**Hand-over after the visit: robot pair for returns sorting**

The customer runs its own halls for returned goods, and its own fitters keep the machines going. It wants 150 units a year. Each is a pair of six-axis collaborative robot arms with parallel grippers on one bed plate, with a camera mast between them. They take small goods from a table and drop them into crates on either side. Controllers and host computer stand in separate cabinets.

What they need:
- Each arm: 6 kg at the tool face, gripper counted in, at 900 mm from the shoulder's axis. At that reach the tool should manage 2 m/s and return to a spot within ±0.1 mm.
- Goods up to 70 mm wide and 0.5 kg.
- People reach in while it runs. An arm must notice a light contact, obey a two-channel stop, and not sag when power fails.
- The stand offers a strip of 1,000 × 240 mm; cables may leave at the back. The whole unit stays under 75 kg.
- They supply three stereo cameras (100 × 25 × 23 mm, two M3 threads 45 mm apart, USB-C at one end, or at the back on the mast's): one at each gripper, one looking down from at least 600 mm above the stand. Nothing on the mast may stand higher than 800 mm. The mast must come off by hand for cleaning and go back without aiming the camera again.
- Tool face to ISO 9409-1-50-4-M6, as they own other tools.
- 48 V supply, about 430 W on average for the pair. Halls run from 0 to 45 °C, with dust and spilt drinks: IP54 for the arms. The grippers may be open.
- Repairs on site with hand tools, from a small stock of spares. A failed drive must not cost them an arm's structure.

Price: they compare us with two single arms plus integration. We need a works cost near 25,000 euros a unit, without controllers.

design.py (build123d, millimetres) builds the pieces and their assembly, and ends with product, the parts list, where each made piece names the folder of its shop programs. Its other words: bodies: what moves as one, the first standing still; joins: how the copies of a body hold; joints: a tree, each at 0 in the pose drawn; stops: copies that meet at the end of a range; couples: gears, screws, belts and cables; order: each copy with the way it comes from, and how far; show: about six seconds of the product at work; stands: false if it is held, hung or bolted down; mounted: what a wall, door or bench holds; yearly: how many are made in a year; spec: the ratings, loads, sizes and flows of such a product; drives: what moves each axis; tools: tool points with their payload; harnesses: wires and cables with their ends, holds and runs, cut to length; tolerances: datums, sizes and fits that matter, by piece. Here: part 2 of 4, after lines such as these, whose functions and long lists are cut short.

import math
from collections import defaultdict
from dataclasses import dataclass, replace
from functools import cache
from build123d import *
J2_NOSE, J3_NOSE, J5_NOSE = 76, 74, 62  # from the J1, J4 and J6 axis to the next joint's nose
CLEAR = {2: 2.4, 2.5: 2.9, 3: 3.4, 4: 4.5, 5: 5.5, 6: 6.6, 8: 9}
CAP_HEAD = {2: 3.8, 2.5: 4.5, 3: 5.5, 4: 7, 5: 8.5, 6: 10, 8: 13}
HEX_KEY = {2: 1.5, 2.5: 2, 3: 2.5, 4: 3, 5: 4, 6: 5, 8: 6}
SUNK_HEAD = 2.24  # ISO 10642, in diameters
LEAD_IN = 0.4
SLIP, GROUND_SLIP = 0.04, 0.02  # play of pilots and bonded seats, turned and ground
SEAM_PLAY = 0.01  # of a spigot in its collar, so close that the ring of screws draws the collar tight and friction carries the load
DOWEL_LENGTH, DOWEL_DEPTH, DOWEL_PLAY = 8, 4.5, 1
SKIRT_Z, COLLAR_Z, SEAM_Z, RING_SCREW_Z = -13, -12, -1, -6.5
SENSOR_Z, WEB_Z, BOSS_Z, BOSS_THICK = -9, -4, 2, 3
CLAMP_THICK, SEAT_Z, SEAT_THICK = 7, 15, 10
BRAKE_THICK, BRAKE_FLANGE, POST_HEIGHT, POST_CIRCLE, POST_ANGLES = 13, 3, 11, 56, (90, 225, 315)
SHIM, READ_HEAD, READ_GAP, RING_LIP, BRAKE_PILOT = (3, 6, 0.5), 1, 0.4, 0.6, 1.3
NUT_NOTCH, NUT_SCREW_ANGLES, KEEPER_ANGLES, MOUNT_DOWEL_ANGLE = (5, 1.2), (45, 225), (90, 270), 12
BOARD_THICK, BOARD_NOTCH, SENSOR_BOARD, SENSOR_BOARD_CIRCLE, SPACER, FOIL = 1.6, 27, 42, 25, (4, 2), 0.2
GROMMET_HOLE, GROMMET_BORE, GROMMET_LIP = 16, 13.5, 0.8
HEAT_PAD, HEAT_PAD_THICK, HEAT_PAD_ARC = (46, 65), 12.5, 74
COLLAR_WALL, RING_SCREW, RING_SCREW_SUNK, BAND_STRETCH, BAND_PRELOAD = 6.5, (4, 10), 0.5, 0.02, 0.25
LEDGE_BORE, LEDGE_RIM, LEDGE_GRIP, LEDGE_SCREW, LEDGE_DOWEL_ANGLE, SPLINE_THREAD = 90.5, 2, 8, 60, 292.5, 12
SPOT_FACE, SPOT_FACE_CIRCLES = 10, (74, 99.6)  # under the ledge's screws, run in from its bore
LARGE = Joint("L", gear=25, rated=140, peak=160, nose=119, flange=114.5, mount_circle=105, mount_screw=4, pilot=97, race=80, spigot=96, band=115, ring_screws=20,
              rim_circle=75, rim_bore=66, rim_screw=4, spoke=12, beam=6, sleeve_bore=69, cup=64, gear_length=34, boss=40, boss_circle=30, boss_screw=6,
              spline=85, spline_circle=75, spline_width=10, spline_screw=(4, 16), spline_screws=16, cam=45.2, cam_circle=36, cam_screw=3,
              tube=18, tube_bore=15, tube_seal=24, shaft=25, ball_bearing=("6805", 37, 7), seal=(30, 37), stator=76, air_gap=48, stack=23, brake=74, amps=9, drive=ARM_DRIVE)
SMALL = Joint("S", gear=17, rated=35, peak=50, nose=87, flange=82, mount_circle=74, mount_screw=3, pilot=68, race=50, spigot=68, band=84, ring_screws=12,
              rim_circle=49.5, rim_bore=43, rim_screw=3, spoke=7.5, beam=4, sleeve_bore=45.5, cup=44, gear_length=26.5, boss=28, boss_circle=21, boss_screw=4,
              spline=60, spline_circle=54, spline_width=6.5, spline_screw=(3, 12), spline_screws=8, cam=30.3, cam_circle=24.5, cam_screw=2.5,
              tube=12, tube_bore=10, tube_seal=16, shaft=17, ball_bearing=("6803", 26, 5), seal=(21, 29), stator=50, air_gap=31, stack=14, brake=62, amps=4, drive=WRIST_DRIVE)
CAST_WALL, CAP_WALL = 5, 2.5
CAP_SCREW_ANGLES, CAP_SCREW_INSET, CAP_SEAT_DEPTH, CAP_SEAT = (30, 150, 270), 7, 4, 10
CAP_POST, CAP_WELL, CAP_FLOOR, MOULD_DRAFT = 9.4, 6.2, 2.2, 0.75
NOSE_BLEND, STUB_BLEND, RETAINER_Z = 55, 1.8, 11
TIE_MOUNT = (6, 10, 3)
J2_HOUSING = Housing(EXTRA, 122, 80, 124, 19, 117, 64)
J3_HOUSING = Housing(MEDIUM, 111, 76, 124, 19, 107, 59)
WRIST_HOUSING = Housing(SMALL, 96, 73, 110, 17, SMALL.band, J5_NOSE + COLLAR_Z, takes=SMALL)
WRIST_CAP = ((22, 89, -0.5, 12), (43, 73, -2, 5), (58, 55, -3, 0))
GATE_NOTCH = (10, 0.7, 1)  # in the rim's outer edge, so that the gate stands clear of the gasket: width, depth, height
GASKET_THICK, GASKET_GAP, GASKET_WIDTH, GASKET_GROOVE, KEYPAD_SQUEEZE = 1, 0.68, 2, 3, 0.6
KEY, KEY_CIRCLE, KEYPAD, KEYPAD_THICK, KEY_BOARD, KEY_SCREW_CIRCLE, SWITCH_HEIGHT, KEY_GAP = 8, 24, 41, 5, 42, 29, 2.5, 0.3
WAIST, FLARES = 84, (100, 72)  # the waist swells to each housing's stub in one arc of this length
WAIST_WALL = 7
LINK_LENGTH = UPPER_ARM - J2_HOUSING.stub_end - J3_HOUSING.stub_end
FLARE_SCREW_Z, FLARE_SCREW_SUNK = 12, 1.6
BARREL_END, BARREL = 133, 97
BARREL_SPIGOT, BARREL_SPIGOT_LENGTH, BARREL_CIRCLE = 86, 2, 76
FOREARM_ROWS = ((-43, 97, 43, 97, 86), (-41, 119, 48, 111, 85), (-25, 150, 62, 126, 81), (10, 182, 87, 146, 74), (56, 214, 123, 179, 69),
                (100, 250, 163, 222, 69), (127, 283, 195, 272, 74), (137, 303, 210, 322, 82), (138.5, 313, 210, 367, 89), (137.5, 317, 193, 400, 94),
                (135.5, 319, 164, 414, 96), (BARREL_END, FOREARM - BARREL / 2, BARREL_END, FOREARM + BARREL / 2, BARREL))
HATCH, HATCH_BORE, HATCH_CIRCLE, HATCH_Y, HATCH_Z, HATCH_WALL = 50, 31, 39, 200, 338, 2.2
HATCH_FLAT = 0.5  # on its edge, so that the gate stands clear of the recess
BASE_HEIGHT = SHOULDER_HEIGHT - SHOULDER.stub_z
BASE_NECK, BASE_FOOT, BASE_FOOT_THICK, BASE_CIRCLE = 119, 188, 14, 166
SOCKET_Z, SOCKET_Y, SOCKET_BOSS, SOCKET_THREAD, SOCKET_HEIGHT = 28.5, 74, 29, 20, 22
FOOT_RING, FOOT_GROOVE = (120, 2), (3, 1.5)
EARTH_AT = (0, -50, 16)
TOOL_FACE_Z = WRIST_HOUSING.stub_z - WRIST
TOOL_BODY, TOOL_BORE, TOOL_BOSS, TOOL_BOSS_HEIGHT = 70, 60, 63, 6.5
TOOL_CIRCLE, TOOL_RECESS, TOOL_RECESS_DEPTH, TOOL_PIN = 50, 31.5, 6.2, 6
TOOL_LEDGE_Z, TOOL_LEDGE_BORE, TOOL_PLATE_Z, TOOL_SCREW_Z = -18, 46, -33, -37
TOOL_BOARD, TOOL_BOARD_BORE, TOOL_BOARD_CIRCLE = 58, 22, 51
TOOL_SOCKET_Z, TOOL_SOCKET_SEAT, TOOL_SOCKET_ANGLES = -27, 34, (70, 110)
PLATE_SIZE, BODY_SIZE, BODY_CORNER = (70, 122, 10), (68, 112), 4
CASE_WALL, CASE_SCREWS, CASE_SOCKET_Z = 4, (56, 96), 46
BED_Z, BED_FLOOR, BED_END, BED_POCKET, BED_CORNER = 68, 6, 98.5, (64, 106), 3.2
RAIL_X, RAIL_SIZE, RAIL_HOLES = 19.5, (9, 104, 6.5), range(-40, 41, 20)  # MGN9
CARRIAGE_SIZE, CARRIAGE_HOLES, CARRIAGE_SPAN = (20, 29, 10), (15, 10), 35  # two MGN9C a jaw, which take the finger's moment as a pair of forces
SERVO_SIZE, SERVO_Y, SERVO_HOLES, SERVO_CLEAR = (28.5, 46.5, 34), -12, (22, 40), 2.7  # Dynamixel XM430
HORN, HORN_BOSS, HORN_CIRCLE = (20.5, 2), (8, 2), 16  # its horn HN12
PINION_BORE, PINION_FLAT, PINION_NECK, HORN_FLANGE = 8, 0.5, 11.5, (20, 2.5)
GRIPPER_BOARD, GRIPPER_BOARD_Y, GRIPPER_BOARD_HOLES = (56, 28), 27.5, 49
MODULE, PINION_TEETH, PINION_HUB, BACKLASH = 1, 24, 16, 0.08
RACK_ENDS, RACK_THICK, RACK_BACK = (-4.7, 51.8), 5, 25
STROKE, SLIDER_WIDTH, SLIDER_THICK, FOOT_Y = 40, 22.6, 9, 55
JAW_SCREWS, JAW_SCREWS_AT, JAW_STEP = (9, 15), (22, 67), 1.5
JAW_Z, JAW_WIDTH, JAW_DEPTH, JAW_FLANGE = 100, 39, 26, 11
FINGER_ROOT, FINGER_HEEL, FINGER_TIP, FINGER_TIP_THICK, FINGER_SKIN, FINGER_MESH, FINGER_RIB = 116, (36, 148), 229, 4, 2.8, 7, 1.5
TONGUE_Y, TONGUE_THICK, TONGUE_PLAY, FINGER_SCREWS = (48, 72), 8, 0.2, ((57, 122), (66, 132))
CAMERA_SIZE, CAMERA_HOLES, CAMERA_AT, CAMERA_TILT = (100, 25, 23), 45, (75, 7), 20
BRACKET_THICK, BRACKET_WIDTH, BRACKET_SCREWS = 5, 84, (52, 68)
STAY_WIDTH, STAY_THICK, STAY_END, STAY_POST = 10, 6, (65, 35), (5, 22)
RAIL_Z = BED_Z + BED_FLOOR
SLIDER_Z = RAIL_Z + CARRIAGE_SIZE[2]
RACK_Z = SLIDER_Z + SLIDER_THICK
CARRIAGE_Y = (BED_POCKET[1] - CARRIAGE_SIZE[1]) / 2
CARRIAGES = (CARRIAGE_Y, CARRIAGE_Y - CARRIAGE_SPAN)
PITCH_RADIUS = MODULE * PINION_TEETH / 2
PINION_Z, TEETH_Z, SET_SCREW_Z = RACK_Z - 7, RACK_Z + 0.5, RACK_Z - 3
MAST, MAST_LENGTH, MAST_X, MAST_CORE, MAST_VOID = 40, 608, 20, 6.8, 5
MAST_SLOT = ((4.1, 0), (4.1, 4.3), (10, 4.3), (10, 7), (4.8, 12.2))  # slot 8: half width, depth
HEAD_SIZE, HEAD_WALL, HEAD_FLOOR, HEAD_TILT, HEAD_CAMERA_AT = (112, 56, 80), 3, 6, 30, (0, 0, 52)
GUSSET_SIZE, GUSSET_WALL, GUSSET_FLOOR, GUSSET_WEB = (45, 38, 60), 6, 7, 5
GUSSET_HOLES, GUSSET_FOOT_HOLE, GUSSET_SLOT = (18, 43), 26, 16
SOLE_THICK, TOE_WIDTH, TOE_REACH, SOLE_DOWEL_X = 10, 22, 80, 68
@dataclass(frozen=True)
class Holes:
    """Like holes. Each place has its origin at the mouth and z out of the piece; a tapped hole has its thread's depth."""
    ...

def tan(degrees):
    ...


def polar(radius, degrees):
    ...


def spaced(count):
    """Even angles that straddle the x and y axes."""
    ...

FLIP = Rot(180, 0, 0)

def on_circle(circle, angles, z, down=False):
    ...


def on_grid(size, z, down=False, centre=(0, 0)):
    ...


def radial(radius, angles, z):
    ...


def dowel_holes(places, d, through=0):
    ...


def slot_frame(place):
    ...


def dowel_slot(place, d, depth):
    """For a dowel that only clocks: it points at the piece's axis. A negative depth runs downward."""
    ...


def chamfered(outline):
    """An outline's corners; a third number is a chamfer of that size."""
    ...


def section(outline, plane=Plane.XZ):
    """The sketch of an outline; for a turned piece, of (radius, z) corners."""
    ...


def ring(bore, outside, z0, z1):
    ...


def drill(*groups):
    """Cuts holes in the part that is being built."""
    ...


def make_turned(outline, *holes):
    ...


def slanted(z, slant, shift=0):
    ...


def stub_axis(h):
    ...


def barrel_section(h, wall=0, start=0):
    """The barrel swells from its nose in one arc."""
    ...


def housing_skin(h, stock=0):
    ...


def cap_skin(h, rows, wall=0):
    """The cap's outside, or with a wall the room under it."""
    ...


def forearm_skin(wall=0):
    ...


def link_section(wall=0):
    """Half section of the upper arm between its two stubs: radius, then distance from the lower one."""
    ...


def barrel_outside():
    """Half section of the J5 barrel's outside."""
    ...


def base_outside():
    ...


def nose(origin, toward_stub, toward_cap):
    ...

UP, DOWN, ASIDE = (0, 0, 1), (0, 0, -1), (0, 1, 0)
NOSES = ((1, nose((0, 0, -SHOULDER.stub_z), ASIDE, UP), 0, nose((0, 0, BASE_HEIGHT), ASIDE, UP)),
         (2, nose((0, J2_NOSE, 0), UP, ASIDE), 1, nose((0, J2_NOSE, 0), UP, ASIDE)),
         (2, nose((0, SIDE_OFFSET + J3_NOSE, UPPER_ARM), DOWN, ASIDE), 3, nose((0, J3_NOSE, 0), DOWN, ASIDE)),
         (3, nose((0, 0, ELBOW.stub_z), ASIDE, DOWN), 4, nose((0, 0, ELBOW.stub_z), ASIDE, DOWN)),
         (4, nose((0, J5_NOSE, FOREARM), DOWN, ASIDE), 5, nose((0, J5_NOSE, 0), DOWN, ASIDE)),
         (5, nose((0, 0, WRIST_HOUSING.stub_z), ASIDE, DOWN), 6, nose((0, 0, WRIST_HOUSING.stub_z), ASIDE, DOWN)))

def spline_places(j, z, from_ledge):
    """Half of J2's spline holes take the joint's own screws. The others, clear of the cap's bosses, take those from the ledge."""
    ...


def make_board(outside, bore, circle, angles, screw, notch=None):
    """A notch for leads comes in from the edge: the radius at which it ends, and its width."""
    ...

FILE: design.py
def make_gauge_foil(j):
    with BuildPart() as foil:
        with BuildSketch(Plane.XY.offset(SENSOR_Z)):
            Circle(SENSOR_BOARD_CIRCLE / 2 + SPACER[0])
            for turn in (0, 90):
                Rectangle(j.rim_bore, j.spoke - 1, rotation=turn)
            Circle(j.tube / 2 + 0.5, mode=Mode.SUBTRACT)
            with PolarLocations(SENSOR_BOARD_CIRCLE / 2, 2, 45):
                Circle(SPACER[0] / 2 + 0.3, mode=Mode.SUBTRACT)
        extrude(amount=-FOIL)
    return foil.part


def make_spacer():
    return make_turned(ring(2.2, SPACER[0], 0, SPACER[1]))


def make_shim():
    return make_turned(ring(*SHIM[:2], 0, SHIM[2]))


def make_heat_pad():
    """Leads the bridge's heat from the drive board into the brake's body; drawn at its free thickness."""
    with BuildPart() as pad:
        revolve(section(ring(*HEAT_PAD, 0, HEAT_PAD_THICK)), Axis.Z, HEAT_PAD_ARC)
    return pad.part


def make_grommet():
    """Guards the wires from a board's edge, and leaves them free to twist."""
    bore, lip, groove = GROMMET_BORE / 2, GROMMET_HOLE / 2 + 1, GROMMET_HOLE / 2
    return make_turned([(bore, -GROMMET_LIP), (lip, -GROMMET_LIP, 0.4), (lip, 0), (groove, 0), (groove, BOARD_THICK), (lip, BOARD_THICK),
                        (lip, BOARD_THICK + GROMMET_LIP, 0.4), (bore, BOARD_THICK + GROMMET_LIP)])


def make_tie_mount():
    with BuildPart() as mount:
        extrude(body_outline(TIE_MOUNT, 1), TIE_MOUNT[2])
        with Locations((0, 0, TIE_MOUNT[2] / 2)):
            Box(TIE_MOUNT[0], 3.2, 1.4, mode=Mode.SUBTRACT)
    return mount.part


def make_post():
    with BuildPart() as post:
        with BuildSketch():
            RegularPolygon(2.25, 6, major_radius=False)
        extrude(amount=POST_HEIGHT)
        Cylinder(1.25, 5, align=(Align.CENTER, Align.CENTER, Align.MAX))
        drill(Holes([Pos(0, 0, POST_HEIGHT)], 2.5, 5.5))
    return post.part


# ======== Standard parts
def make_screw(standard, d, length):
    r, tip = d / 2, [(d / 2, -length)]
    if standard == "TAPPING":
        head, top, tip = [(r, 0), (0.95 * d, 0), (0.95 * d, 0.48 * d), (0.63 * d, 0.83 * d)], 0.83 * d, [(0.1 * d, -length), (r, 0.8 * d - length)]
    elif standard == "ISO4762":
        head, top = [(r, 0), (CAP_HEAD[d] / 2, 0), (CAP_HEAD[d] / 2, d)], d
    elif standard == "ISO10642":
        head, top = [(r, r - SUNK_HEAD * r), (SUNK_HEAD * r, 0)], 0
    elif standard == "ISO4026":
        head, top = [(r, 0)], 0
    else:
        head, top = [(r, 0), (0.95 * d, 0), (0.95 * d, 0.1 * d), (0.75 * d, 0.38 * d), (0.45 * d, 0.55 * d)], 0.55 * d
    with BuildPart() as screw:
        revolve(section([(0, -length), *tip, *head, (0, top)]), Axis.Z)
        with BuildSketch(Plane.XY.offset(top)):
            RegularPolygon(HEX_KEY[d] / 2 if standard == "ISO4762" else 0.3 * d, 6, major_radius=False)
        extrude(amount=-0.45 * d, mode=Mode.SUBTRACT)
    return screw.part


def make_dowel(d, length):
    return make_turned([(0, 0), (d / 2, 0, 0.5), (d / 2, length, 0.5), (0, length)])


SOCKET_PINS = [polar(6, angle) for angle in spaced(12)] + [polar(3, angle) for angle in spaced(6)] + [(0, 0)]  # M23, 19 pins


def make_socket(thread, reach, flange, barrel, height, pins=()):
    """A round panel socket; its flange lies on z = 0."""
    with BuildPart() as socket:
        revolve(section([(0, -reach), (thread / 2, -reach), (thread / 2, 0), (flange / 2, 0), (flange / 2, height / 4, 0.3), (barrel / 2, height / 4),
                         (barrel / 2, height, 0.3), (barrel / 2 - 1, height), (barrel / 2 - 1, height / 2), (0, height / 2)]), Axis.Z)
        if pins:
            with Locations(*pins):
                Cylinder(0.5, height - 2.5, align=(Align.CENTER, Align.CENTER, Align.MIN))
    return socket.part


# ======== Links. With stock, a function gives the shape as cast, and its room runs out into core prints.
CORE_PRINT = 25


def collar_outline(j, stock=0):
    """The collar that takes a joint's output, in that joint's coordinates."""
    return [(0, COLLAR_Z), (j.collar / 2 + 1.2 * stock, COLLAR_Z), (j.collar / 2 + stock, SEAM_Z + stock), (0, SEAM_Z + stock)]


def collar_room(j, depth, stock=0):
    seat, throat, room = j.spigot / 2 - stock, j.spigot / 2 - 4, j.band / 2 - CAST_WALL
    mouth = [(0, CORE_PRINT), (seat, CORE_PRINT)] if stock else [(0, SEAM_Z), (seat + LEAD_IN, SEAM_Z), (seat, SEAM_Z - LEAD_IN)]
    return [*mouth, (seat, SKIRT_Z + stock), (throat, SKIRT_Z + stock), (throat, SKIRT_Z - 4), (room, SKIRT_Z - 10), (room, -depth), (0, -depth)]


def ring_screws(j, at=Pos()):
    d = RING_SCREW[0]
    return Holes([at * p for p in radial(j.collar / 2 - RING_SCREW_SUNK, spaced(j.ring_screws), RING_SCREW_Z)], CLEAR[d], COLLAR_WALL, countersink=SUNK_HEAD * d)


def stub_frame(h):
    """The next joint's nose, or the crease at which the upper arm's flare begins."""
    return nose((0, h.stub_end - (COLLAR_Z if h.takes else 0), h.stub_z), UP, ASIDE)


def nose_room(j, depth, stock=0):
    recess, pilot = j.flange / 2 + 0.2 - stock, j.pilot / 2 - stock
    start = -CORE_PRINT if stock else 0
    end = [(pilot, j.seat_z - stock), (LEDGE_BORE / 2 - stock, j.seat_z - stock), (LEDGE_BORE / 2 - stock, depth)] if j.on_ledge else [(pilot, depth)]
    return [(0, start), (recess, start), (recess, SEAT_Z - stock), (pilot, SEAT_Z - stock, 0.6), *end, (0, depth)]


def ledge(h, stock=0):
    """J2's seat runs on across the stub as a shelf; the wires pass over it."""
    back = h.joint.seat_z + SEAT_THICK
    with BuildPart() as shelf:
        with BuildSketch(Plane.XY.offset(back)):
            Rectangle(h.barrel, h.barrel)
        extrude(amount=-SEAT_THICK - LEDGE_RIM)
        revolve(section(nose_room(h.joint, back, stock)), Axis.Z, mode=Mode.SUBTRACT)
    return shelf.part


def tie_seat(h):
    """On the inner wall, between the stub and the rim."""
    return nose((0, h.barrel / 2 - h.wall - 0.1, h.rim_z + h.barrel / 2 * tan(h.slant) - 11), UP, (0, -1, 0))


def cap_seats(h):
    """Where the cap's three posts stand on the housing."""
    return [(x, y, h.rim_z + y * tan(h.slant) - CAP_SEAT_DEPTH) for x, y in (polar(h.barrel / 2 - CAP_SCREW_INSET, a) for a in CAP_SCREW_ANGLES)]


def housing_room(h, stock=0):
    if h.takes:
        stub = collar_room(h.takes, h.stub_end - COLLAR_Z, stock)
    else:
        stub = ring(0, h.stub - 2 * WAIST_WALL, -h.stub_end, 0)
    with BuildPart() as room:
        revolve(barrel_section(h, h.wall, h.joint.seat_z + SEAT_THICK), Axis.Z)
        revolve(section(nose_room(h.joint, h.joint.seat_z + SEAT_THICK, stock)), Axis.Z)
        revolve(stub_frame(h) * section(stub), stub_axis(h))
        if h.joint.on_ledge:
            add(ledge(h, stock), mode=Mode.SUBTRACT)
        with Locations(*[(x, y, z + stock) for x, y, z in cap_seats(h)]):
            Cylinder(CAP_SEAT / 2 - 0.2, 11 + stock, align=(Align.CENTER, Align.CENTER, Align.MAX), mode=Mode.SUBTRACT)
    return room.part


def mount_holes(j, blind=False):
    """In the castings these run through, outside the O-ring; the screws' thread lock seals them."""
    return Holes(on_circle(j.mount_circle, spaced(8), SEAT_Z, True), j.mount_screw, SEAT_THICK, tapped=True, blind=blind)


def ledge_holes(j):
    return Holes(spline_places(j, j.seat_z + LEDGE_GRIP, True), CLEAR[j.spline_screw[0]], LEDGE_GRIP)


def spot_faces(j):
    inner, outer = (circle / 2 for circle in SPOT_FACE_CIRCLES)
    with BuildPart() as faces:
        with BuildSketch(*[Plane(slot_frame(place)) for place in ledge_holes(j).places]):
            with Locations(((inner + outer - j.spline_circle) / 2, 0)):
                SlotCenterToCenter(outer - inner, SPOT_FACE)
        extrude(amount=SEAT_THICK - LEDGE_GRIP)
    return faces.part


def mount_dowel(j):
    if j.on_ledge:
        return dowel_holes(on_circle(j.spline_circle, [LEDGE_DOWEL_ANGLE], j.seat_z, True), j.mount_screw, SEAT_THICK)
    return dowel_holes(on_circle(j.mount_circle, [MOUNT_DOWEL_ANGLE], SEAT_Z, True), j.mount_screw)


def cap_holes(h):
    return Holes([Pos(p) for p in cap_seats(h)], 3, 6.6, tapped=True, blind=True)


def seam_holes():
    # The two small screws over the wrist's seam only close their holes
    return Holes(radial(SMALL.nose / 2 + 2, (0, 180), RETAINER_Z), 3, 4.4, tapped=True, counterbore=(6.2, 1))


def make_housing(h):
    with BuildPart() as housing:
        add(housing_skin(h))
        if h.takes:
            revolve(stub_frame(h) * section(collar_outline(h.takes)), stub_axis(h))
        add(housing_room(h), mode=Mode.SUBTRACT)
        with Locations(*cap_seats(h)):
            Cylinder(CAP_SEAT / 2, 2 * CAP_SEAT_DEPTH, align=(Align.CENTER, Align.CENTER, Align.MIN), mode=Mode.SUBTRACT)
        if h.joint.on_ledge:
            add(spot_faces(h.joint), mode=Mode.SUBTRACT)
        drill(ledge_holes(h.joint) if h.joint.on_ledge else mount_holes(h.joint), mount_dowel(h.joint), cap_holes(h))
        if h.takes:
            drill(ring_screws(h.takes, stub_frame(h)))
        if h is WRIST_HOUSING:
            drill(seam_holes())
    return housing.part


def cone(d, height, draft, at):
    return Solid.make_cone(d / 2, d / 2 + height * tan(draft), height, Plane(at))


def wells(seats, height=60):
    """The screws' wells in a cover, with the holes in their floors."""
    outline = [(0, 0), (CLEAR[3] / 2, 0), (CLEAR[3] / 2, CAP_FLOOR), (CAP_WELL / 2, CAP_FLOOR), (CAP_WELL / 2 + height * tan(MOULD_DRAFT), height), (0, height)]
    return [Pos(p) * make_turned(outline) for p in seats]


def cap_feet(h):
    return [cone(CAP_POST, CAP_SEAT_DEPTH + 3, MOULD_DRAFT, p) for p in cap_seats(h)]


def key_places(z):
    return [Pos(0, 0, z), *on_circle(KEY_CIRCLE, (0, 90, 180, 270), z)]


KEYPAD_Z = WRIST_HOUSING.rim_z + WRIST_CAP[-1][0] - CAP_WALL - KEYPAD_THICK
KEY_SCREW_ANGLES = (45, 225)


def cap_room(h, rows):
    """The room under a cap, less its posts and the webs that tie them to the wall."""
    with BuildPart() as room:
        add(cap_skin(h, rows, CAP_WALL))
        for angle, seat in zip(CAP_SCREW_ANGLES, cap_seats(h)):
            with BuildSketch(Plane(seat).rotated((0, 0, angle))):
                with Locations((CAP_SCREW_INSET / 2, 0)):
                    SlotCenterToCenter(CAP_SCREW_INSET, CAP_POST + 0.2)
            extrude(amount=60, taper=-MOULD_DRAFT, mode=Mode.SUBTRACT)
        if rows is WRIST_CAP:
            add([cone(5.4, KEYPAD_THICK + 1, MOULD_DRAFT, p) for p in on_circle(KEY_SCREW_CIRCLE, KEY_SCREW_ANGLES, KEYPAD_Z)], mode=Mode.SUBTRACT)
            add([cone(1.8, KEYPAD_THICK + 1, -MOULD_DRAFT, p) for p in on_circle(KEY_SCREW_CIRCLE, KEY_SCREW_ANGLES, KEYPAD_Z)])
    return room.part


def scallop(h, rows, angle):
    """Opens a well to the outside from the height where its wall would grow thin."""
    seat = h.barrel / 2 - CAP_SCREW_INSET
    z = max(hit.Z for hit, _ in cap_skin(h, rows).find_intersection_points(Axis((*polar(seat + CAP_WELL / 2 + 1.4, angle), 0), UP)))
    with BuildPart() as room:
        with BuildSketch(Plane((*polar(seat, angle), z)).rotated((0, 0, angle))):
            with Locations((3, 0)):
                SlotCenterToCenter(6, CAP_WELL + 0.8)
        extrude(amount=40, taper=-MOULD_DRAFT)
    return room.part


def cap_openings(h, rows):
    keys = [cone(KEY + 0.4, 2 * CAP_WALL, 1, p) for p in key_places(KEYPAD_Z + KEYPAD_THICK)] if rows is WRIST_CAP else []
    return wells(cap_seats(h)) + [scallop(h, rows, angle) for angle in CAP_SCREW_ANGLES] + keys


def cap_gate(h):
    """The lowest point of a cap's rim; x points outward."""
    return slanted(h.rim_z, h.slant).location * Pos(0, -h.barrel / 2 * math.hypot(1, tan(h.slant)), 0) * Rot(0, 0, -90)


def gate_notch(h, length=3):
    width, depth, height = GATE_NOTCH
    with BuildPart() as notch:
        extrude(cap_gate(h) * section([(-width / 2 - height, -height), (width / 2 + height, -height), (width / 2 - height, height), (height - width / 2, height)], Plane.YZ.offset(-depth)), length)
    return notch.part


def make_cap(h, rows):
    with BuildPart() as cap:
        add(cap_skin(h, rows))
        add(gate_notch(h), mode=Mode.SUBTRACT)
        add(cap_room(h, rows), mode=Mode.SUBTRACT)
        add(cap_feet(h))
        add(cap_openings(h, rows), mode=Mode.SUBTRACT)
    return cap.part


def gasket_outline(outside, slant=0):
    r, long = outside / 2, outside / 2 * math.hypot(1, tan(slant))
    with BuildSketch() as outline:
        for inset, mode in ((0, Mode.ADD), (GASKET_WIDTH, Mode.SUBTRACT)):
            if slant:
                Ellipse(r - inset, long - inset, mode=mode)
            else:
                Circle(r - inset, mode=mode)
    return outline.face()


def make_gasket(outside, slant=0):
    """Closed-cell foam under a cover, drawn at its free thickness; the cover's posts set the squeeze."""
    with BuildPart() as gasket:
        extrude(gasket_outline(outside, slant), GASKET_THICK)
    return gasket.part


def make_keypad():
    """Five teaching keys on a mat, whose rim the key board squeezes against the cap."""
    top, mat, foot = KEYPAD_THICK + CAP_WALL + 1, 1, SWITCH_HEIGHT + KEY_GAP
    with BuildPart() as keypad:
        revolve(section([(0, KEYPAD_THICK), (KEYPAD / 2, KEYPAD_THICK), (KEYPAD / 2, -KEYPAD_SQUEEZE), (KEYPAD / 2 - 1.5, -KEYPAD_SQUEEZE),
                         (KEYPAD / 2 - 1.5, KEYPAD_THICK - mat), (0, KEYPAD_THICK - mat)]), Axis.Z)
        key = make_turned([(0, foot), (1.5, foot), (1.8, KEYPAD_THICK - mat), (KEY / 2, KEYPAD_THICK - mat), (KEY / 2 - 0.1, top, 0.5), (0, top)])
        with Locations(*key_places(0)):
            add(key)
        drill(Holes(on_circle(KEY_SCREW_CIRCLE, KEY_SCREW_ANGLES, KEYPAD_THICK), 5, mat))  # these grip the cap's posts
    return keypad.part


def make_key_board():
    return make_board(KEY_BOARD, 0, KEY_SCREW_CIRCLE, KEY_SCREW_ANGLES, 2.2)


# ---- Upper arm, in the coordinates of J2
LINK_FRAME = stub_frame(J2_HOUSING)
ARM_ENDS = ((J2_HOUSING, Pos()), (J3_HOUSING, NOSES[1][1].inverse() * NOSES[2][1]))


def link_skin(wall=0):
    with BuildPart() as skin:
        revolve(LINK_FRAME * link_section(wall), stub_axis(J2_HOUSING))
    return skin.part


def link_radius(z):
    h, length, along = (J2_HOUSING, FLARES[0], FLARES[0] - z) if z < LINK_LENGTH / 2 else (J3_HOUSING, FLARES[1], z - LINK_LENGTH + FLARES[1])
    swell = (h.stub - WAIST) / 2
    arc = (length ** 2 + swell ** 2) / (2 * swell)
    return WAIST / 2 + arc - math.sqrt(arc ** 2 - max(along, 0) ** 2)


def flare_holes():
    """Fixing points for a tool's cables, before and behind each flare; a screw closes each."""
    places = [LINK_FRAME * p for z in (FLARE_SCREW_Z, LINK_LENGTH - FLARE_SCREW_Z) for p in radial(round(link_radius(z), 1) + 2, (0, 180), z)]
    return Holes(places, 3, WAIST_WALL + 3, tapped=True, counterbore=(8, FLARE_SCREW_SUNK + 2))


def make_upper_arm():
    with BuildPart() as arm:
        add(link_skin())
        add(link_skin(WAIST_WALL), mode=Mode.SUBTRACT)
        add([at * make_housing(h) for h, at in ARM_ENDS])
        drill(flare_holes())
    return arm.part


# ---- Forearm
J4_OUTPUT, J5_FRAME = NOSES[3][3], NOSES[4][1]
HATCH_FRAME = nose((0, HATCH_Y, HATCH_Z), UP, ASIDE)
HATCH_GATE = Pos(HATCH / 2 - HATCH_FLAT, 0, 0)
HATCH_SEATS = [(0, y * HATCH_CIRCLE / 2, 0) for y in (1, -1)]
BARREL_LENGTH = BARREL_END - J5_NOSE + BARREL_SPIGOT_LENGTH
BARREL_ANGLES, BARREL_GRIP = range(0, 360, 45), 10
BOW = (FOREARM_ROWS[4][4] / 2, sum(FOREARM_ROWS[4][0:3:2]) / 2, sum(FOREARM_ROWS[4][1:4:2]) / 2)
BOW_CLIP = nose(BOW, (0, *polar(1, 40)), (1, 0, 0)) * Pos(0, 15, -0.1) * Rot(0, 0, 90)  # for the camera's cable, at the waist


def forearm_mouths(stock=0):
    return [J4_OUTPUT * make_turned([*collar_room(SMALL, 0, stock)[:-3], (0, SKIRT_Z - 4)]),
            J5_FRAME * make_turned(ring(0, SMALL.pilot + 1, BARREL_LENGTH - CORE_PRINT, BARREL_LENGTH + SEAT_THICK)),
            HATCH_FRAME * make_turned(ring(0, HATCH_BORE, -CAST_WALL, CORE_PRINT + 10))]


def forearm_room(stock=0):
    with BuildPart() as room:
        add(forearm_skin(CAST_WALL))
        add([J5_FRAME * make_turned(ring(0, BARREL - 4, 0, BARREL_LENGTH + SEAT_THICK)), J4_OUTPUT * make_turned(ring(0, BARREL, SKIRT_Z - 4, 0)),
             HATCH_FRAME * make_turned(ring(0, HATCH + 9, -CAST_WALL, CORE_PRINT))], mode=Mode.SUBTRACT)
        add(forearm_mouths(stock))
    return room.part


def forearm_holes():
    return [ring_screws(SMALL, J4_OUTPUT),
            Holes([J5_FRAME * p for p in on_circle(BARREL_CIRCLE, BARREL_ANGLES, BARREL_LENGTH, True)], 3, 6.8, tapped=True, blind=True),
            Holes([HATCH_FRAME * Pos(p) for p in HATCH_SEATS], 3, CAST_WALL, tapped=True),
            Holes([BOW_CLIP], 4, CAST_WALL + 0.5, tapped=True)]


def make_forearm():
    with BuildPart() as forearm:
        add(forearm_skin())
        add(J4_OUTPUT * make_turned(collar_outline(SMALL)))
        add(forearm_room(), mode=Mode.SUBTRACT)
        add([J5_FRAME * make_turned(ring(0, BARREL_SPIGOT, 0, BARREL_LENGTH)), HATCH_FRAME * make_turned(ring(0, HATCH + 0.5, 0, CORE_PRINT))], mode=Mode.SUBTRACT)
        add(HATCH_FRAME * make_turned(ring(HATCH + 0.5 - 2 * GASKET_GROOVE, HATCH + 0.5, -GASKET_GAP, 1)), mode=Mode.SUBTRACT)
        drill(*forearm_holes())
    return forearm.part


def hatch_skin(wall=0):
    """The hatch is cut from the forearm's skin; with a wall, the room under it."""
    with BuildPart() as skin:
        add(cone(HATCH - 2 * wall, CORE_PRINT, -1, (0, 0, 0)))
        add(HATCH_FRAME.inverse() * forearm_skin(wall), mode=Mode.INTERSECT)
        if wall:
            fillet(skin.edges().filter_by(lambda e: e.bounding_box().min.Z > 0.5 and math.hypot(*tuple(e @ 0.5)[:2]) > HATCH / 2 - 2 * wall), 1)
            with BuildSketch():
                with GridLocations(0, HATCH_CIRCLE + 6, 1, 2):
                    SlotCenterToCenter(6, CAP_POST, rotation=90)
            extrude(amount=CORE_PRINT, taper=-MOULD_DRAFT, mode=Mode.SUBTRACT)
        else:
            split(bisect_by=Plane(HATCH_GATE.position, z_dir=(1, 0, tan(1))), keep=Keep.BOTTOM)
    return skin.part


def make_hatch():
    with BuildPart() as hatch:
        add(hatch_skin())
        add(hatch_skin(HATCH_WALL), mode=Mode.SUBTRACT)
        add(wells(HATCH_SEATS), mode=Mode.SUBTRACT)
    return hatch.part


def wrist_barrel_holes():
    reach = BARREL_LENGTH - SEAT_Z
    return [mount_holes(SMALL, True), Holes(on_circle(BARREL_CIRCLE, BARREL_ANGLES, SEAT_Z, True), CLEAR[3], reach, counterbore=(5.9, reach - BARREL_GRIP)), mount_dowel(SMALL)]


def make_wrist_barrel():
    with BuildPart() as barrel:
        revolve(barrel_outside(), Axis.Z)
        revolve(section([(0, SEAT_Z), ((BARREL_SPIGOT - SLIP) / 2, SEAT_Z), ((BARREL_SPIGOT - SLIP) / 2, BARREL_LENGTH, LEAD_IN), (0, BARREL_LENGTH)]), Axis.Z)
        revolve(section(nose_room(SMALL, BARREL_LENGTH)), Axis.Z, mode=Mode.SUBTRACT)
        drill(*wrist_barrel_holes())
    return barrel.part


# ---- Base
J1_OUTPUT = NOSES[0][3]
SOCKET_FRAME = nose((0, SOCKET_Y, SOCKET_Z), UP, ASIDE)

def base_skin(stock=0):
    with BuildPart() as skin:
        revolve(base_outside(), Axis.Z)
        revolve(J1_OUTPUT * section(collar_outline(LARGE, stock)), Axis.Z)
        with BuildSketch(Plane.XY.offset(1)):  # the cable entry
            with Locations((0, SOCKET_Y / 2)):
                RectangleRounded(SOCKET_BOSS + 6, SOCKET_Y, 4)
        extrude(amount=SOCKET_Z + SOCKET_BOSS / 2 - 1, taper=1.5)
    return skin.part


def base_room(stock=0):
    with BuildPart() as room:
        revolve(J1_OUTPUT * section(collar_room(LARGE, BASE_HEIGHT + (CORE_PRINT if stock else 0), stock)), Axis.Z)
        with Locations(Pos(EARTH_AT) * Pos(0, 0, -stock)):
            Cylinder(5.8, 23 + stock, align=(Align.CENTER, Align.CENTER, Align.MIN), mode=Mode.SUBTRACT)
    return room.part


SOCKET_SEAT = 1.5


def base_holes():
    return [Holes(on_circle(BASE_CIRCLE, spaced(4), BASE_FOOT_THICK), CLEAR[8], BASE_FOOT_THICK, counterbore=(15, 1.5)),
            Holes(on_circle(BASE_CIRCLE, (0,), 0, True), 5, 7, reamed=True, blind=True),
            Holes([Pos(EARTH_AT) * FLIP], 4, 9, tapped=True, blind=True),
            Holes([SOCKET_FRAME], SOCKET_THREAD, 31, tapped=True, fine=1.5, counterbore=(26, SOCKET_SEAT)),
            ring_screws(LARGE, J1_OUTPUT)]


def base_slot():
    """The second locating pin sits in a slot."""
    with BuildSketch() as slot:
        with Locations((-BASE_CIRCLE / 2, 0)):
            SlotCenterToCenter(2, 5.03)
    return slot.sketch


def make_base():
    with BuildPart() as base:
        add(base_skin())
        add(base_room(), mode=Mode.SUBTRACT)
        with Locations(EARTH_AT):
            Cylinder(6, EARTH_AT[2], align=(Align.CENTER, Align.CENTER, Align.MAX), mode=Mode.SUBTRACT)
        extrude(base_slot(), 7, mode=Mode.SUBTRACT)
        revolve(section(ring(sum(FOOT_RING) - FOOT_GROOVE[0], sum(FOOT_RING) + FOOT_GROOVE[0], 0, FOOT_GROOVE[1])), Axis.Z, mode=Mode.SUBTRACT)
        drill(*base_holes())
    return base.part


# ---- Tool end
TOOL_BOSS_Z = TOOL_FACE_Z + TOOL_BOSS_HEIGHT
TOOL_RING, TOOL_GROOVE, TOOL_GROOVE_Z = (58, 1), 58.5, (TOOL_BOSS_Z + 0.6, TOOL_BOSS_Z + 2.1)


def tool_sleeve_outline():
    j = SMALL
    return [(j.spigot / 2, SEAM_Z, LEAD_IN), (j.collar / 2, SEAM_Z), (j.collar / 2, COLLAR_Z), (j.band / 2 - 0.5, COLLAR_Z), (j.band / 2 - 0.5, SKIRT_Z),
            (TOOL_BODY / 2, TOOL_LEDGE_Z - 2), (TOOL_BODY / 2, TOOL_BOSS_Z, 0.6), (TOOL_BORE / 2, TOOL_BOSS_Z, LEAD_IN), (TOOL_BORE / 2, TOOL_LEDGE_Z),
            (TOOL_LEDGE_BORE / 2, TOOL_LEDGE_Z), (TOOL_LEDGE_BORE / 2, SKIRT_Z), (j.spigot / 2, SKIRT_Z)]


TOOL_BOARD_ANGLES = (30, 150, 270)


def tool_sleeve_holes():
    wall = (TOOL_BODY - TOOL_BORE) / 2
    return [ring_screws(SMALL),
            Holes(radial(TOOL_BODY / 2 - 0.2, spaced(8), TOOL_SCREW_Z), CLEAR[3], wall, countersink=SUNK_HEAD * 3),
            Holes(radial(TOOL_BODY / 2, TOOL_SOCKET_ANGLES, TOOL_SOCKET_Z), 10, wall + 0.6, tapped=True, fine=0.75, counterbore=(12, TOOL_BODY / 2 - TOOL_SOCKET_SEAT)),
            Holes(on_circle(TOOL_BOARD_CIRCLE, TOOL_BOARD_ANGLES, TOOL_LEDGE_Z, True), 2.5, SKIRT_Z - TOOL_LEDGE_Z, tapped=True)]


def make_tool_sleeve():
    return make_turned(tool_sleeve_outline(), *tool_sleeve_holes())


def tool_flange_outline():
    pilot, recess = (TOOL_BORE - SEAM_PLAY) / 2, TOOL_FACE_Z + TOOL_RECESS_DEPTH
    return [(0, recess), (TOOL_RECESS / 2, recess), (TOOL_RECESS / 2, TOOL_FACE_Z, 1), (TOOL_BOSS / 2, TOOL_FACE_Z, 1), (TOOL_BOSS / 2, TOOL_BOSS_Z), (pilot, TOOL_BOSS_Z),
            (pilot, TOOL_GROOVE_Z[0]), *[(TOOL_GROOVE / 2, z) for z in TOOL_GROOVE_Z], (pilot, TOOL_GROOVE_Z[1]), (pilot, TOOL_PLATE_Z, LEAD_IN), (0, TOOL_PLATE_Z)]


def tool_flange_holes():
    return [Holes(on_circle(TOOL_CIRCLE, spaced(4), TOOL_FACE_Z, True), 6, 8, tapped=True, blind=True),
            Holes(on_circle(TOOL_CIRCLE, (90,), TOOL_FACE_Z, True), TOOL_PIN, TOOL_RECESS_DEPTH, reamed=True, blind=True),
            Holes(radial(TOOL_BORE / 2, spaced(8), TOOL_SCREW_Z), 3, 6, tapped=True, blind=True)]


def make_tool_flange():
    return make_turned(tool_flange_outline(), *tool_flange_holes())


def make_tool_board():
    return make_board(TOOL_BOARD, TOOL_BOARD_BORE, TOOL_BOARD_CIRCLE, [-a for a in TOOL_BOARD_ANGLES], 2.5)


# ======== Gripper
PLATE_PILOT, PILOT_PLAY = 3, 0.12


def body_outline(size=BODY_SIZE, corner=BODY_CORNER, z=0):
    with BuildSketch(Plane.XY.offset(z)) as outline:
        RectangleRounded(*size[:2], corner)
    return outline.sketch


def case_dowels(z, down=False):
    """Two corners of the case have dowels. The other two, which no slider covers, have the bolts that hold the whole gripper on its plate."""
    return on_grid(CASE_SCREWS, z, down)[::2]


def case_bolts(z, down=False):
    return on_grid(CASE_SCREWS, z, down)[1::2]


def bed_screws(z):
    return on_circle(CASE_SCREWS[1], (90, 270), z)


PLATE_SLOT, BED_SLOT = (case_dowels(PLATE_SIZE[2])[1], 4, -DOWEL_DEPTH), (case_dowels(BED_Z)[1], 4, DOWEL_DEPTH)


def gripper_plate_holes():
    thick = PLATE_SIZE[2]
    return [Holes(on_circle(TOOL_CIRCLE, spaced(4), thick), CLEAR[6], thick, counterbore=(11, 6.2)),
            Holes(case_bolts(0, True), 4, thick, tapped=True),
            Holes(on_grid(BRACKET_SCREWS, 0, True), 4, thick, tapped=True),
            Holes(on_circle(TOOL_CIRCLE, (90,), 0, True), TOOL_PIN, 5, reamed=True, blind=True),
            dowel_holes(case_dowels(thick)[:1], 4)]


def make_gripper_plate():
    with BuildPart() as plate:  # mates ISO 9409-1-50-4-M6
        extrude(body_outline(PLATE_SIZE), PLATE_SIZE[2])
        revolve(section([(0, 0), ((TOOL_RECESS - PILOT_PLAY) / 2, 0), ((TOOL_RECESS - PILOT_PLAY) / 2, -PLATE_PILOT), (0, -PLATE_PILOT)]), Axis.Z)
        drill(*gripper_plate_holes())
        add(dowel_slot(*PLATE_SLOT), mode=Mode.SUBTRACT)
    return plate.part


CASE_SOCKET = nose((-BODY_SIZE[0] / 2, 0, CASE_SOCKET_Z), UP, (-1, 0, 0))


def gripper_case_holes():
    return [Holes([CASE_SOCKET], 10, CASE_WALL, tapped=True, fine=0.75), Holes(bed_screws(BED_Z), 4, 10.2, tapped=True, blind=True),
            dowel_holes(case_dowels(BED_Z), 4), dowel_holes(case_dowels(PLATE_SIZE[2], True), 4)]


def case_section():
    with BuildSketch() as profile:
        add(body_outline())
        with BuildSketch(mode=Mode.PRIVATE) as room:
            Rectangle(BODY_SIZE[0] - 2 * CASE_WALL, BODY_SIZE[1] - 2 * CASE_WALL)
            with GridLocations(CASE_SCREWS[0] + 4, CASE_SCREWS[1] + 4, 2, 2):
                Rectangle(14, 14, mode=Mode.SUBTRACT)
            with GridLocations(0, CASE_SCREWS[1] + 4, 1, 2):
                Rectangle(10, 14, mode=Mode.SUBTRACT)
            fillet(room.vertices(), 3)
        add(room.sketch, mode=Mode.SUBTRACT)
        with Locations(*case_bolts(0)):
            Circle(CLEAR[4] / 2 + 0.15, mode=Mode.SUBTRACT)
    return profile.face()


def make_gripper_case():
    with BuildPart() as case:
        extrude(Pos(0, 0, PLATE_SIZE[2]) * case_section(), BED_Z - PLATE_SIZE[2])
        drill(*gripper_case_holes())
    return case.part


HALF_TURNS = (Pos(), Rot(0, 0, 180))
RAIL_SCREWS = [Pos(RAIL_X, y, RAIL_Z) for y in RAIL_HOLES]
BED_MOUTH_Z, BED_SCREW_SUNK = SLIDER_Z - 0.5, 3


def rail_bed_holes():
    return [Holes([turn * p for turn in HALF_TURNS for p in RAIL_SCREWS], 3, BED_FLOOR, tapped=True),
            Holes(on_grid(SERVO_HOLES, RAIL_Z, centre=(0, SERVO_Y)), SERVO_CLEAR, BED_FLOOR, counterbore=(5, 3)),
            Holes(case_bolts(RAIL_Z) + bed_screws(RAIL_Z), CLEAR[4], BED_FLOOR, counterbore=(7.5, BED_SCREW_SUNK)),
            dowel_holes(case_dowels(BED_Z, True)[:1], 4, BED_FLOOR),
            Holes([Pos(0, 0, BED_Z) * FLIP], HORN_FLANGE[0] + 0.5, BED_FLOOR, counterbore=(HORN[0] + 1, HORN[1] + 0.3)),
            Holes([Pos(0, GRIPPER_BOARD_Y) * p for p in on_circle(GRIPPER_BOARD_HOLES, (0, 180), BED_Z, True)], 2.5, BED_FLOOR, tapped=True)]


def make_rail_bed():
    with BuildPart() as bed:
        extrude(body_outline(z=BED_Z), BED_END - BED_Z)
        extrude(body_outline(BED_POCKET, BED_CORNER, RAIL_Z), BED_END, mode=Mode.SUBTRACT)
        with Locations((0, 0, BED_MOUTH_Z)):  # the sliders run out over the end walls, which stop the carriages
            Box(BED_POCKET[0], 2 * BODY_SIZE[1], BED_END, align=(Align.CENTER, Align.CENTER, Align.MIN), mode=Mode.SUBTRACT)
        drill(*rail_bed_holes())
        add(dowel_slot(*BED_SLOT), mode=Mode.SUBTRACT)
    return bed.part


SLIDER_ENDS = CARRIAGES[1] - CARRIAGE_SIZE[1] / 2, STROKE + JAW_WIDTH


def slider_holes():
    return [Holes([p for y in CARRIAGES for p in on_grid(CARRIAGE_HOLES, RACK_Z, centre=(RAIL_X, y))], CLEAR[3], SLIDER_THICK, counterbore=(5.9, 4)),
            Holes([Pos(RAIL_X, y, RACK_Z) for y in CARRIAGES], 3, SLIDER_THICK, tapped=True),
            Holes(on_grid(JAW_SCREWS, JAW_Z, centre=JAW_SCREWS_AT), 4, JAW_Z - SLIDER_Z, tapped=True)]


def make_slider():
    y0, y1 = SLIDER_ENDS
    with BuildPart() as slider:
        extrude(section([(y0, SLIDER_Z), (y1, SLIDER_Z), (y1, JAW_Z), (FOOT_Y, JAW_Z), (FOOT_Y, RACK_Z), (y0, RACK_Z)], Plane.YZ.offset(RAIL_X)), SLIDER_WIDTH / 2, both=True)
        drill(*slider_holes())
    return slider.part


def rack_holes():
    return [Holes([Pos(RAIL_X, y, RACK_Z + RACK_THICK) for y in CARRIAGES], CLEAR[3], RACK_THICK, countersink=SUNK_HEAD * 3)]


def make_rack():
    pitch, tip, root = math.pi * MODULE, PITCH_RADIUS - MODULE, PITCH_RADIUS + 1.25 * MODULE
    half_gap = lambda x: pitch / 4 + BACKLASH / 2 + (PITCH_RADIUS - x) * tan(20)
    with BuildPart() as rack:
        with BuildSketch(Plane.XY.offset(RACK_Z)):
            Polygon((tip, RACK_ENDS[0]), (RACK_BACK, RACK_ENDS[0]), (RACK_BACK, RACK_ENDS[1]), (tip, RACK_ENDS[1]), align=None)
            with Locations(*[(0, k * pitch) for k in range(math.ceil(RACK_ENDS[0] / pitch), math.ceil(RACK_ENDS[1] / pitch))]):
                Polygon((tip, -half_gap(tip)), (root, -half_gap(root)), (root, half_gap(root)), (tip, half_gap(tip)), align=None, mode=Mode.SUBTRACT)
        extrude(amount=RACK_THICK)
        drill(*rack_holes())
    return rack.part


def pinion_outline():
    top = RACK_Z + RACK_THICK
    return [(PINION_BORE / 2, PINION_Z, LEAD_IN), (PINION_HUB / 2, PINION_Z, LEAD_IN), (PINION_HUB / 2, TEETH_Z), (PITCH_RADIUS + MODULE, TEETH_Z), (PITCH_RADIUS + MODULE, top), (PINION_BORE / 2, top)]


def pinion_holes():
    return [Holes(radial(PINION_HUB / 2, (90,), SET_SCREW_Z), 4, 4.8, tapped=True)]


def make_pinion():
    base = PITCH_RADIUS * math.cos(math.radians(20))
    involute = lambda r: math.degrees(math.tan(math.acos(min(base / r, 1))) - math.acos(min(base / r, 1)))
    half_gap = lambda r: 90 / PINION_TEETH + math.degrees(BACKLASH / 2 / PITCH_RADIUS) + involute(r) - involute(PITCH_RADIUS)
    radii = [base, PITCH_RADIUS - 0.4 * MODULE, PITCH_RADIUS, PITCH_RADIUS + 0.6 * MODULE, PITCH_RADIUS + 1.2 * MODULE]
    flanks = [[polar(r, side * half_gap(r)) for r in radii] for side in (1, -1)]
    roots = [polar(PITCH_RADIUS - 1.25 * MODULE, side * half_gap(base)) for side in (1, -1)]
    with BuildSketch() as gap:
        with BuildLine():
            Spline(*flanks[0])
            Spline(*flanks[1])
            Polyline(flanks[0][0], *roots, flanks[1][0])
            Line(flanks[0][-1], flanks[1][-1])
        make_face()
    with BuildPart() as pinion:
        revolve(section(pinion_outline()), Axis.Z)
        with BuildSketch(Plane.XY.offset(TEETH_Z)):
            with PolarLocations(0, PINION_TEETH, 180 / PINION_TEETH):
                add(gap.sketch)
        extrude(amount=RACK_THICK, mode=Mode.SUBTRACT)
        drill(*pinion_holes())
    return pinion.part


HORN_Z = BED_Z + HORN[1]


def pinion_shaft_outline():
    """Centred on the horn's boss. The two racks push against each other, so the servo's bearing carries no side load."""
    back, floor, seat, top = HORN_Z + HORN_FLANGE[1], HORN_Z + HORN_BOSS[1] + 0.5, (PINION_BORE - GROUND_SLIP) / 2, RACK_Z + RACK_THICK
    return [(0, floor), (HORN_BOSS[0] / 2, floor), (HORN_BOSS[0] / 2, HORN_Z, LEAD_IN), (HORN_FLANGE[0] / 2, HORN_Z), (HORN_FLANGE[0] / 2, back), (PINION_NECK / 2, back),
            (PINION_NECK / 2, PINION_Z, LEAD_IN), (seat, PINION_Z), (seat, top, LEAD_IN), (0, top)]


def pinion_shaft_holes():
    return Holes(on_circle(HORN_CIRCLE, spaced(4), HORN_Z, True), 2.2, HORN_FLANGE[1])


def make_pinion_shaft():
    with BuildPart() as shaft:
        revolve(section(pinion_shaft_outline()), Axis.Z)
        with Locations((0, PINION_BORE / 2, PINION_Z)):  # the flat for the pinion's set screw
            Box(PINION_BORE, 2 * PINION_FLAT, 20, align=(Align.CENTER, Align.CENTER, Align.MIN), mode=Mode.SUBTRACT)
        drill(pinion_shaft_holes())
    return shaft.part


def make_gripper_board():
    with BuildPart() as board:
        with BuildSketch():
            RectangleRounded(*GRIPPER_BOARD, 3)
            with GridLocations(GRIPPER_BOARD_HOLES, 0, 2, 1):
                Circle(2.7 / 2, mode=Mode.SUBTRACT)
        extrude(amount=BOARD_THICK)
    return board.part


FINGER_SEAT = (STROKE, FINGER_ROOT), (STROKE + FINGER_HEEL[0], FINGER_HEEL[1])
FINGER_SCREW_PLACES = [Pos(JAW_DEPTH / 2, y, z) * Rot(0, 90, 0) for y, z in FINGER_SCREWS]


def tongue():
    y0, y1 = TONGUE_Y
    return section([(y0, FINGER_ROOT), (y1, FINGER_ROOT), (y1, FINGER_HEEL[1] - 2), (y0, FINGER_ROOT + 8)], Plane.YZ)


def jaw_outline():
    """Its step lies against the slider's foot, which squares it and takes the grip's shear off the screws."""
    back, step = STROKE + JAW_WIDTH, JAW_Z - JAW_STEP
    return [(STROKE, step), (FOOT_Y, step), (FOOT_Y, JAW_Z), (back, JAW_Z), (back, FINGER_HEEL[1] - 7), FINGER_SEAT[1], FINGER_SEAT[0]]


def jaw_pocket():
    with BuildSketch(Plane.XY.offset(FINGER_ROOT - TONGUE_PLAY)) as pocket:
        with Locations((0, sum(TONGUE_Y) / 2)):
            SlotCenterToCenter(TONGUE_Y[1] - TONGUE_Y[0], TONGUE_THICK + TONGUE_PLAY, rotation=90)
    return pocket.sketch


def jaw_holes():
    return [Holes(on_grid(JAW_SCREWS, JAW_Z, True, JAW_SCREWS_AT), CLEAR[4], JAW_FLANGE),
            Holes(FINGER_SCREW_PLACES, CLEAR[3], JAW_DEPTH / 2, counterbore=(6.2, 3)),
            Holes([p * Pos(0, 0, -JAW_DEPTH) * FLIP for p in FINGER_SCREW_PLACES], 3, (JAW_DEPTH - TONGUE_THICK) / 2, tapped=True)]


def make_jaw():
    with BuildPart() as jaw:
        extrude(section(jaw_outline(), Plane.YZ), JAW_DEPTH / 2, both=True)
        with Locations((0, FOOT_Y, JAW_Z)):
            Box(RAIL_X + SLIDER_WIDTH / 2, SLIDER_ENDS[1] - FOOT_Y, JAW_FLANGE, align=Align.MIN)
        extrude(jaw_pocket(), FINGER_HEEL[1] - FINGER_ROOT + 1, mode=Mode.SUBTRACT)
        drill(*jaw_holes())
    return jaw.part


def make_finger():
    """Two thin skins joined by a lattice: a light blade whose tip gives a little."""
    blade = section([*FINGER_SEAT, (STROKE + FINGER_TIP_THICK, FINGER_TIP), (STROKE, FINGER_TIP)], Plane.XY)
    with BuildSketch() as lattice:
        add(blade)
        offset(amount=-FINGER_SKIN, kind=Kind.INTERSECTION)
        with Locations(Pos(STROKE + FINGER_SKIN, (FINGER_ROOT + FINGER_TIP) / 2) * Rot(0, 0, 45)):
            with GridLocations(FINGER_MESH, FINGER_MESH, 15, 15):
                Rectangle(FINGER_MESH - FINGER_RIB, FINGER_MESH - FINGER_RIB, mode=Mode.INTERSECT)
    with BuildPart() as finger:
        extrude(Plane.YZ * blade, JAW_DEPTH / 2 - 2, both=True)
        extrude([Plane.YZ * cell for cell in lattice.faces() if cell.area > 8], JAW_DEPTH / 2, both=True, mode=Mode.SUBTRACT)
        extrude(tongue(), TONGUE_THICK / 2, both=True)
        drill(Holes(FINGER_SCREW_PLACES, CLEAR[3], JAW_DEPTH))
    return finger.part


WRIST_CAMERA = Plane((CAMERA_AT[0], 0, CAMERA_AT[1]), x_dir=ASIDE, z_dir=(-tan(CAMERA_TILT), 0, 1)).location  # looks between the fingertips
HEAD_CAMERA = Plane(HEAD_CAMERA_AT, x_dir=(1, 0, 0), z_dir=(0, -1, -tan(HEAD_TILT))).location


def camera_screws(z):
    return on_circle(CAMERA_HOLES, (0, 180), z, True)


def make_camera_bracket():
    x, z = CAMERA_AT
    knee, edge = x - z / tan(CAMERA_TILT), Vector(x, z) + Vector(polar(CAMERA_SIZE[1] / 2, CAMERA_TILT))
    back = edge + Vector(polar(BRACKET_THICK, CAMERA_TILT - 90))
    with BuildPart() as bracket:
        extrude(section([(19, -BRACKET_THICK), (knee + BRACKET_THICK * tan(CAMERA_TILT / 2), -BRACKET_THICK), (back.X, back.Y, 1.5), (edge.X, edge.Y), (knee, 0), (19, 0)]),
                BRACKET_WIDTH / 2, both=True)
        Cylinder(TOOL_BOSS / 2 + 1.5, 3 * BRACKET_THICK, mode=Mode.SUBTRACT)
        drill(Holes(on_grid(BRACKET_SCREWS, 0)[::3], CLEAR[4], BRACKET_THICK), Holes([WRIST_CAMERA * p for p in camera_screws(-BRACKET_THICK)], CLEAR[3], BRACKET_THICK))
    return bracket.part


def make_cable_stay():
    """Takes the pull off the camera's plug: the cable is tied to its post. It shares a screw with the bracket, whose edge keeps it from turning."""
    (y, z), (thick, high) = STAY_END, STAY_POST
    edge, brink = ((size - BRACKET_SCREWS[1]) / 2 + 0.3 for size in (BRACKET_WIDTH, PLATE_SIZE[1]))
    with BuildPart() as stay:
        extrude(section([(-STAY_WIDTH / 2, 0), (edge, 0), (edge, BRACKET_THICK), (brink, BRACKET_THICK), (y - thick, z), (y, z, 1), (y, z - high, 1), (y - thick, z - high, 1),
                         (y - thick, z - 8, 2), (brink - 3, -STAY_THICK), (-STAY_WIDTH / 2, -STAY_THICK)], Plane.YZ), STAY_WIDTH / 2, both=True)
        drill(Holes([Pos()], CLEAR[4], STAY_THICK))
    return stay.part


CAMERA_THREADS = Holes(camera_screws(0), 3, 4, tapped=True)
END_SOCKET = Pos(CAMERA_SIZE[0] / 2, 0, 8) * Rot(0, 90, 0)
REAR_SOCKET = FLIP


def make_camera(socket):
    """A stereo depth camera with its back on z = 0."""
    with BuildPart() as camera:
        extrude(body_outline(CAMERA_SIZE, 8), CAMERA_SIZE[2])
        chamfer(camera.edges().group_by(Axis.Z)[-1], 1)
        drill(CAMERA_THREADS, Holes([Pos(x, 0, CAMERA_SIZE[2]) for x in (-35, -20, 8, 35)], 10, 1))
        with BuildSketch(Plane(socket)):  # USB-C
            SlotOverall(8.4, 2.6)
        extrude(amount=-6.5, mode=Mode.SUBTRACT)
    return camera.part


SERVO_THREADS = Holes(on_grid(SERVO_HOLES, BED_Z, centre=(0, SERVO_Y)), 2.5, 4, tapped=True)
SERVO_SOCKET = nose((SERVO_SIZE[0] / 2, SERVO_Y, BED_Z - SERVO_SIZE[2] + 5), UP, (1, 0, 0))
HORN_THREADS = Holes(on_circle(HORN_CIRCLE, range(0, 360, 45), HORN_Z), 2, 3, tapped=True)
CARRIAGE_THREADS = Holes(on_grid(CARRIAGE_HOLES, SLIDER_Z, centre=(RAIL_X, CARRIAGE_Y)), 3, 3.8, tapped=True)


def make_servo():
    with BuildPart() as servo:
        extrude(Pos(0, SERVO_Y) * body_outline(SERVO_SIZE, 3, BED_Z), -SERVO_SIZE[2])
        drill(SERVO_THREADS, Holes([Pos(0, 0, BED_Z)], HORN_BOSS[0] + SLIP, 12, counterbore=(HORN[0] + 0.5, HORN[1])))
        with Locations(SERVO_SOCKET):  # JST EH, 4 pins
            Box(12.5, 4.2, 10, mode=Mode.SUBTRACT)
    return servo.part


def make_servo_horn():
    """The horn on the servo's output shaft."""
    shaft, rim, back, top = (HORN_BOSS[0] - SLIP) / 2, HORN[0] / 2, BED_Z - HORN[1] + 0.1, HORN_Z + HORN_BOSS[1]
    return make_turned([(0, BED_Z - 11.9), (shaft, BED_Z - 11.9), (shaft, back), (rim, back), (rim, HORN_Z), (shaft, HORN_Z), (shaft, top, 0.3), (0, top)], HORN_THREADS)


def rail_section(play=0):
    w, h = RAIL_SIZE[0] / 2 + play, RAIL_SIZE[2] + play
    side = [(w, 0), (w, 3.6), (w - 0.9, 4.5), (w, 5.4), (w, h)]
    return [(RAIL_X + x, RAIL_Z + z) for x, z in side + [(-x, z) for x, z in side[::-1]]]


def make_rail():
    with BuildPart() as rail:
        extrude(section(rail_section()), RAIL_SIZE[1] / 2, both=True)
        drill(Holes([Pos(0, 0, RAIL_SIZE[2]) * p for p in RAIL_SCREWS], 3.5, RAIL_SIZE[2], counterbore=(6, 3.5)))
    return rail.part


def make_carriage():
    with BuildPart() as carriage:
        extrude(Pos(RAIL_X, CARRIAGE_Y) * body_outline(CARRIAGE_SIZE, 2, SLIDER_Z), 2 - CARRIAGE_SIZE[2])
        extrude(section(rail_section(0.02), Plane.XZ.offset(-CARRIAGE_Y)), CARRIAGE_SIZE[1], both=True, mode=Mode.SUBTRACT)
        drill(CARRIAGE_THREADS)
    return carriage.part


# ======== Mast and bed plate
def mast_outline():
    side = [(MAST / 2 - depth, -half) for half, depth in MAST_SLOT] + [(MAST / 2 - depth, half) for half, depth in MAST_SLOT[::-1]] + [(MAST / 2, MAST / 2)]
    turned = [tuple(Vector(p).rotate(Axis.Z, turn))[:2] for turn in (0, 90, 180, 270) for p in side]
    return chamfered([(*p, 1.5) if k % len(side) == len(side) - 1 else p for k, p in enumerate(turned)])


MAST_VOIDS = [tuple(p.position)[:2] for p in on_grid((MAST - 10, MAST - 10), 0)]
MAST_THREAD = Holes([Pos(0, 0, MAST_LENGTH)], 8, 18, tapped=True)


def make_mast():
    with BuildPart() as mast:
        with BuildSketch():
            Polygon(*mast_outline(), align=None)
            Circle(MAST_CORE / 2, mode=Mode.SUBTRACT)
            with Locations(*MAST_VOIDS):
                Circle(MAST_VOID / 2, mode=Mode.SUBTRACT)
        extrude(amount=MAST_LENGTH)
        drill(MAST_THREAD)
    return mast.part


GUSSET_SCREWS = [Holes([Pos(GUSSET_FOOT_HOLE, 0, GUSSET_FLOOR)], CLEAR[8], GUSSET_FLOOR), Holes([radial(GUSSET_WALL, (0,), z)[0] for z in GUSSET_HOLES], CLEAR[8], GUSSET_WALL)]


def gusset_section():
    """An angle whose legs a slanted web joins."""
    reach, _, height = GUSSET_SIZE
    with BuildSketch() as profile:
        Polygon((0, 0), (reach, 0), (reach, GUSSET_FLOOR), (GUSSET_WALL, height), (0, height), align=None)
        with BuildSketch(mode=Mode.PRIVATE) as room:
            add(profile.sketch)
            offset(amount=-GUSSET_WEB, kind=Kind.INTERSECTION)
            with Locations((GUSSET_WALL, GUSSET_FLOOR)):
                Rectangle(reach, height, align=Align.MIN, mode=Mode.INTERSECT)
            fillet(room.vertices(), 2)
        fillet(profile.vertices(), 1)
        add(room.sketch, mode=Mode.SUBTRACT)
    return profile.face()


def make_mast_gusset():
    with BuildPart() as gusset:
        extrude(Plane.XZ * gusset_section(), GUSSET_SIZE[1] / 2, both=True)
        with BuildSketch(Plane.YZ.offset(GUSSET_WALL)):  # the screws and their key go in through the web
            with Locations((0, sum(GUSSET_HOLES) / 2)):
                SlotCenterToCenter(GUSSET_HOLES[1] - GUSSET_HOLES[0], GUSSET_SLOT, rotation=90)
        extrude(amount=GUSSET_SIZE[0], mode=Mode.SUBTRACT)
        drill(*GUSSET_SCREWS)
    return gusset.part


GUSSETS = [Rot(0, 0, turn) * Pos(MAST / 2, 0, SOLE_THICK) for turn in (90, 270)]
SOLE_DOWELS = [Pos(), Pos(-SOLE_DOWEL_X, 0)]
SOLE_SLOT = Pos(-SOLE_DOWEL_X, 0, SOLE_THICK), 5, -SOLE_THICK


def sole_outline():
    with BuildSketch() as outline:
        Rectangle(MAST + 4, MAST + 2 * GUSSET_SIZE[0] + 4)
        Rectangle(TOE_REACH, TOE_WIDTH, align=(Align.MAX, Align.CENTER))
        fillet(outline.vertices(), 4)
    return outline.face()


def sole_holes():
    return [Holes([gusset * Pos(GUSSET_FOOT_HOLE, 0, 0) for gusset in GUSSETS], 8, SOLE_THICK, tapped=True), dowel_holes([Pos(0, 0, SOLE_THICK)], 5, SOLE_THICK)]


def make_mast_sole():
    """The clamp presses on its toe. Two dowels set it, so that the mast comes off by hand and goes back with the camera's aim unchanged."""
    with BuildPart() as sole:
        extrude(sole_outline(), SOLE_THICK)
        drill(*sole_holes())
        add(dowel_slot(*SOLE_SLOT), mode=Mode.SUBTRACT)
    return sole.part
